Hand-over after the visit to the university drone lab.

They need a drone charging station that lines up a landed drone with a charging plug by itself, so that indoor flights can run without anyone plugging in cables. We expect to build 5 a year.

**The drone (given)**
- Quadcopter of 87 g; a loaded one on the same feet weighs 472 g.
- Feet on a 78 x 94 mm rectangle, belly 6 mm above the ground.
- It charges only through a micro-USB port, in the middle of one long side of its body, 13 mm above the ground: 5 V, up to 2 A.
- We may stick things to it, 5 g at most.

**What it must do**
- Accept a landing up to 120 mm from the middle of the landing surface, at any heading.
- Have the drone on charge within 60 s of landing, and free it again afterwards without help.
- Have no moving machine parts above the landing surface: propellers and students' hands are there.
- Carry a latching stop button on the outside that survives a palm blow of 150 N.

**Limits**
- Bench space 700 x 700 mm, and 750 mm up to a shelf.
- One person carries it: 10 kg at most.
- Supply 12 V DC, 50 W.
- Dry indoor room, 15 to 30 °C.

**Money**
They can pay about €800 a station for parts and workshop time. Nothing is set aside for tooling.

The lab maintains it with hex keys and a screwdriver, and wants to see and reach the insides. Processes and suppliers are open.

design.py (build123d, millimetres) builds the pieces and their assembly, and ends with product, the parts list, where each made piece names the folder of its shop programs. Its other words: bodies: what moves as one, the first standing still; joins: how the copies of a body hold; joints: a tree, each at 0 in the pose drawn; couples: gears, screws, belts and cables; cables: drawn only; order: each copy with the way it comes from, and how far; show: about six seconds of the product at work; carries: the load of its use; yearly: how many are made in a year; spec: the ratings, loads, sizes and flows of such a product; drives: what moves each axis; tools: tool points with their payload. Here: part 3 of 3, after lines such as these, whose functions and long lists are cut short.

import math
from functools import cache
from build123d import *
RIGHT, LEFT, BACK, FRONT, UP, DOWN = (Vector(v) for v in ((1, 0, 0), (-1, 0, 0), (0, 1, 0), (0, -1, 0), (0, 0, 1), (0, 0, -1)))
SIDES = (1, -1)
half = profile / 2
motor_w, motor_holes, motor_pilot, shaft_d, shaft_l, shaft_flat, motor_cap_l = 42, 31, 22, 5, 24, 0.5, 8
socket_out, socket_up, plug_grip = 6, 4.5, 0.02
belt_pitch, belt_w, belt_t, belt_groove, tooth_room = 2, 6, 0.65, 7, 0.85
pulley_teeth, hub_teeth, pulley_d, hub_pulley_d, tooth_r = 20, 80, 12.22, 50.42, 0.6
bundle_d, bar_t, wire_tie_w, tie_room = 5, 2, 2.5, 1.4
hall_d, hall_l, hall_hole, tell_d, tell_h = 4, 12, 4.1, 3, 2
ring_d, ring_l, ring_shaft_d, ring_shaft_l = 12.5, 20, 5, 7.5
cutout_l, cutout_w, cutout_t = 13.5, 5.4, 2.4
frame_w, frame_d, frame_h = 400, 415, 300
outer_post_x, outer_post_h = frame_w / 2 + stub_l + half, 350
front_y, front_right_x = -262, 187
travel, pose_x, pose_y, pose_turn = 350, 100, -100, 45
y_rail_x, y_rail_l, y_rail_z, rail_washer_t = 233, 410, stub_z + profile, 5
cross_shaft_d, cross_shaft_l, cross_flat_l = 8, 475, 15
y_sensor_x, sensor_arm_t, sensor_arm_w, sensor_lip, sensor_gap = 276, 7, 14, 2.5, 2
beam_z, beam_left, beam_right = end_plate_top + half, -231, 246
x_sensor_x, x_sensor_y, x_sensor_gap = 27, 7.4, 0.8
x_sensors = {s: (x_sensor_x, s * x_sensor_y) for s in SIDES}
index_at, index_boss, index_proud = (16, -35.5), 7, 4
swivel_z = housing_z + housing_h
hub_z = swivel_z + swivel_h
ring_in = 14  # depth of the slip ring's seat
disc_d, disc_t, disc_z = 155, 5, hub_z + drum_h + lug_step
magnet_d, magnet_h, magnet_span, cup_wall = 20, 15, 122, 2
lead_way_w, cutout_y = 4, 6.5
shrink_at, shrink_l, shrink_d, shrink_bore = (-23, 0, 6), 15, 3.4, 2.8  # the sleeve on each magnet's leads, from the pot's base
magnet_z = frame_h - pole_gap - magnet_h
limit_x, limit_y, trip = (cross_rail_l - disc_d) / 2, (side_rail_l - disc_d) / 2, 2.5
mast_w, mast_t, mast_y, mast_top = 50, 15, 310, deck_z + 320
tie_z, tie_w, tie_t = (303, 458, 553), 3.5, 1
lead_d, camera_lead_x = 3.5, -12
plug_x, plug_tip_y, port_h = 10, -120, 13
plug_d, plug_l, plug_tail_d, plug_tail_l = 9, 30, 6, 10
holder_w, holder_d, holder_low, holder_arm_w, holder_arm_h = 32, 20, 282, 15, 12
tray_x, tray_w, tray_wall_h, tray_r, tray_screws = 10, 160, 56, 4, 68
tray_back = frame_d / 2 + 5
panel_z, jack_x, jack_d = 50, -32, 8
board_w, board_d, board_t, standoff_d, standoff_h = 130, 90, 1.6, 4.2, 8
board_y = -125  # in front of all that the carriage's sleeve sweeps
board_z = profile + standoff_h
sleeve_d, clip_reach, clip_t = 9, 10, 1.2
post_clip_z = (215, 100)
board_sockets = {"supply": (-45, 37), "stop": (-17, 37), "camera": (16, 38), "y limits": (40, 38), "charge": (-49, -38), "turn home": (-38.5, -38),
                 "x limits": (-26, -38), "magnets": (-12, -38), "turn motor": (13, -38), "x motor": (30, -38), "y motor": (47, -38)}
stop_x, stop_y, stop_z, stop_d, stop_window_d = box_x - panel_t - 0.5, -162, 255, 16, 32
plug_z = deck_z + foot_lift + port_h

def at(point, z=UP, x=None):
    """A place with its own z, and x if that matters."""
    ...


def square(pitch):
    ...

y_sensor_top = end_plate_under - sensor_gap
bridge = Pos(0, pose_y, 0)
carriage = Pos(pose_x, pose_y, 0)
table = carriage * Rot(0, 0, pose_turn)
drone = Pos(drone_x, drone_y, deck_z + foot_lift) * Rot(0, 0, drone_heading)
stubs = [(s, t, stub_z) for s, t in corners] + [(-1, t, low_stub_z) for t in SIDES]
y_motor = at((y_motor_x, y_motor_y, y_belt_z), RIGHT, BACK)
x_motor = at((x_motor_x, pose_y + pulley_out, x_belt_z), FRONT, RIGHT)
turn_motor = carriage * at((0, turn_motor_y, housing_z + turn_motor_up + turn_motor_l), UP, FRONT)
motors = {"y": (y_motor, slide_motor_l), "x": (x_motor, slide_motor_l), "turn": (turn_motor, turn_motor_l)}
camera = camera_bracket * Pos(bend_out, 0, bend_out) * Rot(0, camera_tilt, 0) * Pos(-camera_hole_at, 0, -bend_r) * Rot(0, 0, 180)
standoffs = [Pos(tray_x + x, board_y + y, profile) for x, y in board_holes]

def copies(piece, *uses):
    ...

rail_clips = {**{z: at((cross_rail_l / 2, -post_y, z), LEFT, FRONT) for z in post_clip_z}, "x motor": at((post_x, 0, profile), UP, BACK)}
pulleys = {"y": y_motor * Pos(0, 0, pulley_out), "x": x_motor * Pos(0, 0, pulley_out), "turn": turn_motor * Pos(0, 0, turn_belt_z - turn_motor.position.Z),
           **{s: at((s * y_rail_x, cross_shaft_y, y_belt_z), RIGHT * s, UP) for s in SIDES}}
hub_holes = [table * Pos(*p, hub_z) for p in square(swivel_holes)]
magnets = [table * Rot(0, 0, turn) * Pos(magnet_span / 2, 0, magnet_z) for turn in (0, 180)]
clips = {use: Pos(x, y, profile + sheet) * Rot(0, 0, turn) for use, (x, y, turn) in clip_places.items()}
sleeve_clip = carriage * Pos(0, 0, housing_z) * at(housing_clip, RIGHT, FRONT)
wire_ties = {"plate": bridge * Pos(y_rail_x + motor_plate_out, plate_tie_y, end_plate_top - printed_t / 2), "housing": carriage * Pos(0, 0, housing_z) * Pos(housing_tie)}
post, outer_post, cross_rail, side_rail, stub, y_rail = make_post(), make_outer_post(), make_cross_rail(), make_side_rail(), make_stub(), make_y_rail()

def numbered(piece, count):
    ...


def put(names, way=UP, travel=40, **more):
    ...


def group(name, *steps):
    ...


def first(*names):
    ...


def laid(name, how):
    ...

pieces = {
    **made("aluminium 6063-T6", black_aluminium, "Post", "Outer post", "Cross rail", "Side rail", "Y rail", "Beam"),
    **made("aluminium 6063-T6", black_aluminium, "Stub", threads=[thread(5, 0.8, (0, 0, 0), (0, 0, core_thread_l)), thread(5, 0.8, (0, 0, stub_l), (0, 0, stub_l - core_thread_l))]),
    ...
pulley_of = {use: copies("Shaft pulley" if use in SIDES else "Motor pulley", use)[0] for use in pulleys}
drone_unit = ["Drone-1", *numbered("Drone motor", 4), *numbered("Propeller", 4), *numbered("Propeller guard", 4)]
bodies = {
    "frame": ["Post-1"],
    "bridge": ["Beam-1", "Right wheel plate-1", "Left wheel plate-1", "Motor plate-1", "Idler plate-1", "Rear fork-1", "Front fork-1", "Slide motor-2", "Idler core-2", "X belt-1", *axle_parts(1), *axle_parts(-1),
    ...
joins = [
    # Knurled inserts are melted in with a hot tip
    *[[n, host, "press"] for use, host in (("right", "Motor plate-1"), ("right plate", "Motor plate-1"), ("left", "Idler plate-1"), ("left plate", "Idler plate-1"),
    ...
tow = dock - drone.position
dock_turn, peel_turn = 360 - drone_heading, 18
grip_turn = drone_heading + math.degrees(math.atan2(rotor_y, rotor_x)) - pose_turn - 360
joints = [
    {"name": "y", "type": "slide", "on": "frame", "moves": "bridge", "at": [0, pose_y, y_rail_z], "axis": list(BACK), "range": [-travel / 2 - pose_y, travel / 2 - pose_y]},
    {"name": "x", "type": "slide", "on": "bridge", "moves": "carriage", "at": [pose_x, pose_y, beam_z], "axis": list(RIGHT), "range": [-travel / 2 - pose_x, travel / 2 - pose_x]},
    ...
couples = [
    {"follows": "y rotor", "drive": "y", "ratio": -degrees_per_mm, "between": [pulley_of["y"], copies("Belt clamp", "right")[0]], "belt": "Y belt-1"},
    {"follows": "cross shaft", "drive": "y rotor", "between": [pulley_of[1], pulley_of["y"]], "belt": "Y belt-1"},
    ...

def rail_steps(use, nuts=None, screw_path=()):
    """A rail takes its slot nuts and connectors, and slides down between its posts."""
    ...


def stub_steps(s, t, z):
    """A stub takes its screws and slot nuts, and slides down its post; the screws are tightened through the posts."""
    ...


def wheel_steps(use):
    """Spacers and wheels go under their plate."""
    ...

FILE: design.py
def end_steps(side, hand, plate, *more):
    """An end of the bridge: wheels on their plate, the printed plate on that, and both run onto their rail."""
    rail = f"Y rail-{SIDES.index(side) + 1}"
    nuts = copies("Slot nut", ("y rail", side), *["sensor"] * (side > 0))
    return [group(f"{hand} plate", first(plate), put(copies("Insert", hand), UP, 10), put(copies("Insert", f"{hand} plate"), DOWN, 10)),
            group(f"{hand} end", first(f"{hand.title()} wheel plate-1"), *more, *wheel_steps(side), put(copies("Screw M5x30", side), DOWN), put(copies("Locknut M5", side), UP, 15),
                  put(f"@{hand} plate"), put(copies("Screw M3x8", f"{hand} plate"), DOWN, 15)),
            group(f"{hand} rail", first(rail), put(nuts, BACK, y_rail_l), put(f"@{hand} end", BACK, y_rail_l)), put(f"@{hand} rail", UP, 250)]


def pulley_steps(use):
    place = pulleys[use]
    return [put(pulley_of[use], place.z_axis.direction, 25), put(copies("Set screw M3", use), place.x_axis.direction, 10)]


order = [
    first(*numbered("Post", 4)),
    *rail_steps("bottom rear", ("tray", 1)), *rail_steps("bottom front", ("tray", -1)), *rail_steps("bottom right", "rail clip"), *rail_steps("bottom left"),
    *[step for stub in sorted(stubs, key=lambda stub: stub[2]) for step in stub_steps(*stub)],
    put(numbered("Outer post", 2), UP, 200), put(copies("Slot nut", "strap"), UP, 200), put("Strap-1", LEFT),
    put(copies("Screw M5x30", "strap") + copies("Screw M5x8", "strap"), LEFT),

    group("controller", first("Tray-1"), put(numbered("Standoff", len(standoffs)), DOWN, 15), put("Supply socket-1", BACK), put("Socket nut-1", FRONT),
          put("Board-1"), put(copies("Screw M3x6", "board"), UP, 15), put(["Sleeve clip-1", *numbered("Lead clip", 3)]),
          put(copies("Screw M3x8", "clip"), UP, 15), put(copies("Nut M3", "clip"), DOWN, 15)),
    put("@controller", UP, 330), put(copies("Screw M5x8", ("tray", 1), ("tray", -1)), UP, 330),
    put("Rail clip-3"), put(copies("Screw M5x8", "rail clip"), UP, 15),

    *end_steps(1, "right", "Motor plate-1", put(copies("Home magnet", "y"), DOWN, 10)), *end_steps(-1, "left", "Idler plate-1"),
    put(copies("Wide washer", *SIDES), DOWN, 15), put(copies("Screw M5x30", ("y rail", 1), ("y rail", -1)), DOWN, 35),
    *[step for k, switch in enumerate(copies("Hall switch", "y"), 1) for step in (group(f"y limit {k}", first(f"Sensor arm-{k}"), put(switch, UP, 20)), put(f"@y limit {k}", DOWN))],
    put(copies("Screw M5x12", "sensor"), DOWN, 15),

    *[step for k, (s, name) in enumerate(zip(SIDES, ("Right bearing block", "Left bearing block")), 1) for step in (
        group(name.lower(), first(f"{name}-1"), put([f"Bearing outer ring-{k}", f"Bearing inner ring-{k}"], RIGHT * s, 15)), put("@" + name.lower(), FRONT),
        put(copies("Screw M5x12", ("block", s)), FRONT, 15))],
    put("Cross shaft-1", RIGHT, cross_shaft_l), put("Shim-1", RIGHT, 25), put("Shim-2", LEFT, 25), *pulley_steps(1), *pulley_steps(-1),
    group("y motor", first("Y motor bracket-1"), put(["Slide motor-1", "Slide rotor-1"], LEFT), put(copies("Screw M3x6", "y motor"), RIGHT, 15), *pulley_steps("y")),
    put("@y motor", BACK),
    group("y idler", first("Y idler bracket-1"), put(copies("Spacer", "y idler"), LEFT), put(["Idler-1", "Idler core-1"], LEFT), put(copies("Screw M5x25", "y idler"), LEFT),
          put(copies("Locknut M5", "y idler"), RIGHT, 15)),
    put("@y idler", BACK), put(copies("Screw M5x8", ("y bracket", 1), ("y bracket", -1)), BACK, 15),
    laid("Y belt-1", "threaded"), laid("Y belt-2", "threaded"), put(copies("Belt clamp", "right", "left")), put(copies("Screw M3x6", ("clamp", "right"), ("clamp", "left")), UP, 15),

    group("carriage", first("Carriage plate-1"), put(copies("Screw M5x30", "x")), *wheel_steps("x"), put(copies("Locknut M5", "x"), DOWN, 15)),
    group("beam", first("Beam-1"), put(copies("Home magnet", "x"), UP, 10), put("@carriage", RIGHT, 200), put(copies("Slot nut", ("beam", 1)), RIGHT, 80),
          put(copies("Slot nut", ("beam", -1), ("fork", 1), ("fork", -1)), LEFT, 80)),
    put("@beam", UP, 200), *[{"put": copies("Screw M5x14", ("beam", s)), "path": [[0, 0, -60], [s * 150, 0, 0]]} for s in SIDES],
    put("Left lower panel-1", UP, outer_post_h),
    put(["Rear fork-1", "Front fork-1"]), put(copies("Screw M3x6", "fork"), UP, 15), *[put(copies("Screw M5x8", ("fork", s)), BACK * s, 15) for s in SIDES],
    put(["Idler-2", "Idler core-2"]), put(copies("Spacer", "x idler")), put(copies("Screw M5x35", "x idler"), FRONT, 40), put(copies("Locknut M5", "x idler"), BACK, 15),
    group("x motor", first("Slide motor-2", "Slide rotor-2"), *pulley_steps("x")), put("@x motor", UP, 60),
    *[put(copies(piece, "x motor"), BACK, 45) for piece in ("Motor bush", "Washer M3", "Cap screw M3x40")],

    group("housing", first("Housing-1"), put(copies("Hall switch", "x", "turn"), UP, 50), put(copies("Insert", "sleeve"), RIGHT, 10)),
    put("@housing", UP, 120), laid("X belt-1", "threaded"), put(copies("Belt clamp", "x"), UP, 60), put(copies("Screw M3x10", ("clamp", "x")), UP, 60),
    put("Ring arm-1"), put(["Swivel base-1", "Swivel top-1"], UP, 80), put(copies("Cap screw M3x50", "swivel"), UP, 60),
    group("hub", first("Hub-1"), put(copies("Home magnet", "turn"), DOWN, 10), put(copies("Insert", "hub"), UP, 10), put(["Slip ring case-1", "Slip ring shaft-1"], DOWN)),
    put("@hub", UP, 80), put(copies("Screw M3x6", "hub"), UP, 60),
    *[{"put": [n], "path": [[0, 0, -10], list((p.position - table.position - UP * hub_z) * 0.6)]} for n, p in zip(copies("Nut M3", "hub"), hub_holes)],
    group("motor foot", first("Motor foot-1"), put("Stud-1")),
    group("turn motor", first("Turn motor-1", "Turn rotor-1"), put("@motor foot", DOWN), put(copies("Cap screw M3x30", "turn motor"), DOWN), *pulley_steps("turn")),
    put("@turn motor", UP, 100),
    laid("Turn belt-1", "wound"),  # a closed belt: laid in the hub's groove and over the pulley with the motor slid in, then drawn tight and clamped
    put(copies("Wide washer", "turn motor"), DOWN, 20), put(copies("Locknut M5", "turn motor"), DOWN, 20),
    group("disc", first("Disc-1"), put(numbered("Electromagnet", 2), UP, 25), put(copies("Screw M3x6", "magnet"), DOWN, 15), put(numbered("Cut-out", 2), DOWN, 15),
          put(numbered("Lead sleeve", 2), DOWN, 10)),
    put("@disc"), put(copies("Screw M3x8", "disc"), UP, 15), put("Pole film-1", UP, 10), *[laid(n, "tied") for n in numbered("Wire tie", 2)],
    put("Sleeve clip-2", RIGHT, 20), put(copies("Screw M3x6", "sleeve"), RIGHT, 15),
    *[put(copies("Motor plug", use), place.x_axis.direction, 10) for use, (place, _) in motors.items()],
    put(copies("Slot nut", "stop", "post clip"), UP, frame_h),
    group("stop", first("Stop bracket-1"), put("Stop button-1", RIGHT), put("Stop button nut-1", LEFT)), put("@stop", UP, 100), put(copies("Screw M5x8", "stop"), BACK, 15),
    put(numbered("Rail clip", 2), LEFT, 15), put(copies("Screw M5x8", "post clip"), LEFT, 15),

    *rail_steps("top rear", "mast"), *rail_steps("top front", "holder"), *rail_steps("top right", screw_path=(DOWN * 15, LEFT * 35, UP * 100)), *rail_steps("top left"),
    put("Mast foot-1", BACK), put(copies("Screw M5x14", "mast"), BACK, 20),
    *[step for k, name in enumerate(("Mast middle-1", "Mast top-1")) for step in (put(name), put(copies("Screw M3x20", ("lap", k)), FRONT, 25), put(copies("Nut M3", ("lap", k)), BACK, 15))],
    group("camera", first("Camera bracket-1"), put("Camera-1", camera.z_axis.direction), put(copies("Screw M3x8", "camera"), camera.z_axis.direction, 15),
          put(copies("Nut M3", "camera"), -camera.z_axis.direction, 15)),
    group("cap", first("Mast cap-1"), put(copies("Insert", "cap"), UP, 10)), put("@cap"), put(copies("Cap screw M3x30", "cap"), FRONT), put(copies("Nut M3", "cap"), BACK, 15),
    put("@camera"), put(copies("Screw M3x6", "camera bracket"), UP, 15),
    *[laid(n, "tied") for n in numbered("Cable tie", 3)],
    put("Deck-1"), put(numbered("Deck tape", 2), UP, 10),
    group("plug", first("Plug holder-1"), put("Charging plug-1", BACK, 20)), put("@plug"), put(copies("Screw M5x12", "holder"), FRONT, 25),

    put("Left upper panel-1", UP, outer_post_h),
    put("Box front-1", FRONT, 60), put("Box back-1", RIGHT, 120), put("Box side-1", RIGHT),
    put([f"{hand} {tier} return-1" for hand in ("Left", "Right") for tier in ("lower", "upper")], FRONT, 60), put(["Front lower panel-1", "Front upper panel-1"], FRONT),
    group("drone", first(*drone_unit), put("Red tag-1", UP, 10), put("Yellow tag-1", UP, 10), put(numbered("Target", 2) + numbered("Foot disc", 2), DOWN, 10), put(numbered("Glide", 4), DOWN, 10),
          put("Port adapter-1", -drone.y_axis.direction, 10)),
    put("@drone", UP, 80),
]


def run(body, *stations, place=Location()):
    """Stations of a cable on one body: a point, and its direction there."""
    return [[body, list((place * Pos(p)).position), list((place * at(p, way)).z_axis.direction)] for p, way in stations]


def socket(name, rise=25):
    """Down into a socket of the board."""
    p = Vector(tray_x, board_y, board_z + board_t) + Vector(board_sockets[name])
    return run("frame", (p + UP * rise, DOWN), (p + UP, DOWN))


def motor_lead(body, use):
    place, length = motors[use]
    return run(body, ((motor_w / 2 + socket_out + 2, 0, socket_up - length), RIGHT), place=place)


def clipped(place, d=lead_d, body="frame", way=BACK):
    """Through a P-clip."""
    return run(body, *[(Vector(-clip_reach, 0, clip_t + d / 2) + way * y, way) for y in (-8, 8)], place=place)


def tied(body, use, way):
    return run(body, ((bundle_d / 2, 0, 0), way), place=wire_ties[use])


def cable(d, finish, *runs):
    return {"d": d, "finish": finish, "through": [station for stations in runs for station in stations]}


def wires(d, finishes, across, *runs):
    """Wires side by side, which start in a row along across."""
    stations, rows = [station for stations in runs for station in stations], [across]
    ways = [Vector(way) for _, _, way in stations]
    for a, b in zip(ways, ways[1:]):
        rows.append(rows[-1] - (a + b) * rows[-1].dot(b) / (1 + a.dot(b)))
    return [cable(d, finish, [[body, list(Vector(p) + row * d * (k - (len(finishes) - 1) / 2)), way] for (body, p, way), row in zip(stations, rows)]) for k, finish in enumerate(finishes)]


black, blue, motor_wires = "black rubber", "#2b5fa8 plastic", ["red plastic", "white plastic", "#e08a2a plastic", "#6b4226 plastic"]
sleeve_mouth = clipped(sleeve_clip, sleeve_d, "carriage")
# The sleeve hangs in a free loop of 440 between its two clips; the farthest corner of the whole stroke takes 390.
sleeve = (sleeve_mouth + run("carriage", ((34, 52, 165), (-0.3, 0.3, -1)), place=carriage)
          + run("frame", ((130, -15, 75), (0.1, 0.8, -1)), ((128, 60, 30), (-0.2, 1, -0.1)), ((88, 112, 28), LEFT), ((45, 65, 28), FRONT))
          + clipped(clips["sleeve"], sleeve_d) + run("frame", ((40, -60, 62), (-0.1, -1, 0.7)), ((20, -120, 82), (-0.3, -1, 0))))
turn_tail = run("carriage", ((48, 8, 239), (0, 1, 0.2)), ((46, 32, 245), (-0.1, 1, 0)), place=carriage)

ring_top, ring_low = hub_z + ring_in, hub_z + ring_in - ring_l - ring_shaft_l
lead_y = mast_y + mast_t + lead_d / 2
hang_y = front_y - lead_d


def into_sleeve(y=0, z=0):
    """Through the housing's tie and across its rear window."""
    return tied("carriage", "housing", BACK) + run("carriage", ((2, 48 + y, 241 + z), (1, 0.3, 0)), ((34, 47 + y, 246 + z), (1, -0.3, 0)), place=carriage) + sleeve


def magnet_leads(place):
    """One lead goes straight to the slip ring, the other by way of the cut-out. Both leave the cup in a black sleeve."""
    wall, out, low = -magnet_d / 2, 4.8, -cutout_t / 2
    to_ring = lambda y: run("turntable", *[(Vector(shrink_at) + Vector(-x, y), LEFT) for x in (0, shrink_l)], ((-46, y + 3, 6), (-1, 0.2, 0)), ((-54, y + 2, 5), (-1, -0.3, -0.4)),
                            ((1 - magnet_span / 2, y, -7), DOWN), ((1 - magnet_span / 2, y, ring_top - magnet_z), DOWN), place=place)
    return [cable(1.3, blue, run("turntable", ((wall, -0.7, out), LEFT), place=place), to_ring(-0.7)),
            cable(1.3, blue, run("turntable", ((wall, 0.7, out), LEFT), ((-13, 0.7, out), LEFT), ((-17.5, 4, 1.8), (0, 1, -0.9)), ((-13, cutout_y + 1, low), RIGHT),
                                 ((-cutout_l / 2, cutout_y + 1, low), RIGHT), place=place)),
            cable(1.3, blue, run("turntable", ((-cutout_l / 2, cutout_y - 1, low), LEFT), ((-13, 4.5, low), (-1, -0.4, 0.1)), place=place), to_ring(0.7))]


# +12V (fused, 5 A): the Nano, both 5 V converters and the stop button.
# VMOT (12 V behind the stop button, 3 A): three A4988 drivers (set to 0.7 of the motors' current) and a DRV8871 bridge for the electromagnets (0.66 A).
# +5V (converter U2, 0.2 of 0.5 A): drivers' logic, camera, Hall switches.   CHARGE (converter U1, 5 V 2 A, through a shunt): the charging lead.
# Y motor: driver A2, four wires.   X motor: A3, four wires in a free loop.   Turn motor: A4, four wires in the sleeve.
# Electromagnets: U3, a blue pair each, through the slip ring and the sleeve; the board puts them in series. Two thirds of the current, reversed, free the targets.
#   They warm by 0.3 K a second, 14 K in a docking. Either pot's cut-out opens the circuit of both at 55 C, whatever the controller does.
# Hall switches, 3-core leads: Y limits on the Nano's D9 and A1, X limits on D10 and A3, turn index on D12 (X and turn in the sleeve).
# Camera: I2C and 5 V, 4-core lead behind the mast.   Stop button: a pair of 1 mm2 down the front right post, in series with VMOT.
# Keyed JST plugs at the board, so that no lead fits where it would do harm: supply VH 2-way, stop button VH 3-way, motors XH 4-way,
#   electromagnets XH 5-way, charging lead XH 2-way, limit switches and camera PH 4-way (5 V and ground on the same pins), turn index PH 3-way.
cables = [
    cable(lead_d, black, run("frame", ((jack_x, tray_back - 13, panel_z), FRONT), ((-48, 130, 28), (-0.1, -1, -0.15))), clipped(clips["supply"]),
          run("frame", ((-48, -20, 26), FRONT), ((-38, -70, 56), (0.2, -1, 0.5))), socket("supply", 18)),
    cable(lead_d, black, run("frame", ((stop_x - 30, stop_y, stop_z), LEFT), ((200, -168, 256), (-1, -0.2, 0)), ((177, -180, 244), (-0.1, -0.4, -1))), *[clipped(rail_clips[z], way=FRONT) for z in post_clip_z],
          run("frame", ((150, -175, 60), (-1, 0.6, 0)), ((60, -110, 62), (-1, 0.4, 0)), ((8, -92, 62), LEFT)), socket("stop", 18)),
    *wires(1.3, motor_wires, y_motor.y_axis.direction, motor_lead("frame", "y"),
           run("frame", ((179, 290, 145), DOWN), ((168, 215, 60), (-0.1, -1, -0.7)), ((168, 130, 4), FRONT), ((166, -90, 4), FRONT), ((85, -160, 66), (-1, -0.2, 0.2))), socket("y motor")),
    *wires(1.3, motor_wires, x_motor.y_axis.direction, motor_lead("bridge", "x"), run("bridge", ((307, 48, 190), (0, -0.6, -1)), place=bridge), tied("bridge", "plate", FRONT),
           run("bridge", ((302, 0, 155), DOWN), ((300, 0, 90), (0, 0.1, -1)), place=bridge), run("frame", ((298, -35, 14), (0, 1, -0.3)), ((275, 25, 10), (-1, 0.3, 0)), ((228, -4, 20), (-1, -0.4, 0.2))),
           clipped(rail_clips["x motor"]), run("frame", ((155, -45, 10), (-0.2, -1, 0)), ((120, -135, 30), (-0.6, -1, 0.8)), ((62, -160, 72), LEFT)), socket("x motor")),
    cable(sleeve_d, black, sleeve),
    *[lead for place in magnets for lead in magnet_leads(place)],
    *[cable(1.3, blue, run("carriage", ((x, y, ring_low), DOWN), ((x - 4, y + 6, 237.5), (-0.6, 1, 0)), place=carriage), into_sleeve(y, x + 2.5), socket("magnets")) for x, y in square(1.4)],
    *wires(1.3, motor_wires, turn_motor.y_axis.direction, motor_lead("carriage", "turn"), run("carriage", ((18, -112, 230), RIGHT), ((50, -70, 230), BACK), place=carriage),
           turn_tail, sleeve, socket("turn motor")),
    cable(5.4, black, turn_tail, sleeve_mouth[:1]),
    *[cable(2, black, run("carriage", ((x, y, beam_z + half + x_sensor_gap + hall_l), UP), ((12, y / 2 + 5, 229), (-1, 0.3, 0.3)), ((-10, 16, 237), (-0.6, 1, 0.2)), place=carriage),
            into_sleeve(), socket("x limits")) for x, y in x_sensors.values()],
    cable(2, black, run("carriage", ((*index_at, swivel_z + index_proud - hall_l), DOWN), ((index_at[0] - 0.4, index_at[1], 234), DOWN), ((10, -20, 222), BACK), ((-11, 12, 235), (-0.4, 1, 0.3)), place=carriage),
          into_sleeve(), socket("turn home")),
    *[cable(2, black, run("frame", ((y_sensor_x, s * limit_y, y_sensor_top - hall_l), DOWN), ((y_sensor_x, s * limit_y, 138), DOWN), ((225, s * 165, 95), (-1, s * 0.4, -1)),
                          ((185, s * 165, 35), (-1, -s * 0.3, -0.6)), *way, ((75, -90, 60), (-1, 0, 0.3))), socket("y limits", 20))
      for s, way in zip(SIDES, ([((161, 110, 3), FRONT), ((158, -30, 3), FRONT)], [((140, -120, 25), (-1, 1, 0))]))],
    cable(lead_d, black, run("frame", ((16, -13.5, 11), UP), place=camera),
          run("frame", ((-20, 322, 677), (-0.1, 1, -0.3)), ((-22, 346, 640), DOWN), *[((camera_lead_x, lead_y, z + k), DOWN) for z in tie_z[::-1] for k in (6, -6)], ((camera_lead_x, lead_y, 260), DOWN),
              ((-15, 220, 105), (0, -1, -0.9)), ((-28, 120, 27), FRONT)), clipped(clips["camera"]), run("frame", ((-22, -30, 27), (0.4, -1, 0.1)), ((16, -72, 58), (1, -1, 0.3))), socket("camera", 18)),
    cable(lead_d, black, run("frame", ((0, plug_tip_y - plug_l - plug_tail_l + frame_d / 2, 0), FRONT), ((0, -3, 0), FRONT), ((0, -14.5, -11.5), DOWN), ((0, -14.5, holder_low - plug_z), DOWN),
                             place=Pos(plug_x, -frame_d / 2, plug_z)),
          run("frame", ((-6, -228, 266), LEFT), ((-24, -238, 288), (-0.2, -0.3, 1)), ((-42, -259, 304), (-0.8, -1, 0)), ((-76, hang_y - 2, 282), (-0.5, 0, -1)), ((-89, hang_y, 200), DOWN),
              ((-62, hang_y, 147), (1, 0, -0.5)), ((0, hang_y, 143), (1, 0, 0.3)), ((22, hang_y, 163), UP), ((0, hang_y - 4, 179), LEFT), ((-24, hang_y - 5, 150), DOWN),
              ((-28, hang_y - 4, 108), (-0.5, 0, -1)), ((-48, hang_y - 1, 100), (-1, 0, 0.4)), ((-57, hang_y - 4, 120), (0.4, 0, 1)), ((-20, hang_y - 10, 153), (1, 0, 0.5)),
              ((35, front_y + 2, 162), (1, 0.6, 0)), ((55, -215, 130), (0, 0.6, -1)), ((45, -190, 55), (-0.4, 0.1, -1))),
          clipped(clips["charge"]), run("frame", ((-36, -186, 48), (-0.2, 0.2, 1)), ((-39, -174, 66), BACK)), socket("charge")),
]


def towing(part, turned):
    """The axes that have towed the drone part of its way, and turned it so far."""
    spot = drone.position + tow * part
    return {"x": spot.X - pose_x, "y": spot.Y - pose_y, "turntable": grip_turn + turned, "drone.slide": tow.length * part, "drone.turn": turned}


holding_force = 236 / (pulley_teeth * belt_pitch / 2 / math.pi)
running = 0.7  # of a stepper's holding torque, at these speeds

product = {
    "name": "Drone charging station with pose alignment",
    "yearly": 5,
    "pieces": pieces,
    "bodies": bodies,
    "joins": joins,
    "joints": joints,
    "couples": couples,
    "drives": [
        {"joint": "y", "by": ["Slide motor-1", "Slide rotor-1"], "rated": round(running * holding_force), "peak": round(holding_force), "speed": 100},
        {"joint": "x", "by": ["Slide motor-2", "Slide rotor-2"], "rated": round(running * holding_force), "peak": round(holding_force), "speed": 100},
        {"joint": "turntable", "by": ["Turn motor-1", "Turn rotor-1"], "rated": 0.39, "peak": 0.56, "speed": 90},
    ],
    "tools": [{"on": "Disc-1", "at": [pose_x, pose_y, disc_z + disc_t], "payload_kg": 0.472}],  # the deck carries this mass, and the disc only tows it
    "cables": cables,
    "order": order,
    "show": [
        {"move": {"x": trip - limit_x - pose_x, "y": limit_y - trip - pose_y}, "seconds": 1.4},  # homing on the left and rear switches
        {"move": {k: v for k, v in towing(0, 0).items() if "drone" not in k}, "seconds": 0.8},
        {"move": towing(0.3, dock_turn), "seconds": 1.7},
        {"move": towing(1, dock_turn), "seconds": 1.2},
        {"move": towing(1, dock_turn), "seconds": 0.4},  # charging
        {"move": towing(0.98, dock_turn - peel_turn), "seconds": 0.4},  # peeling off the plug
        {"move": towing(0.6, dock_turn - peel_turn), "seconds": 0.7},
    ],
    "carries": [{"on": ["Deck-1"], "newtons": 8}],  # the payload and the magnets' pull
    "spec": {"grams": 6500, "volts": 12, "watts": 50},
}
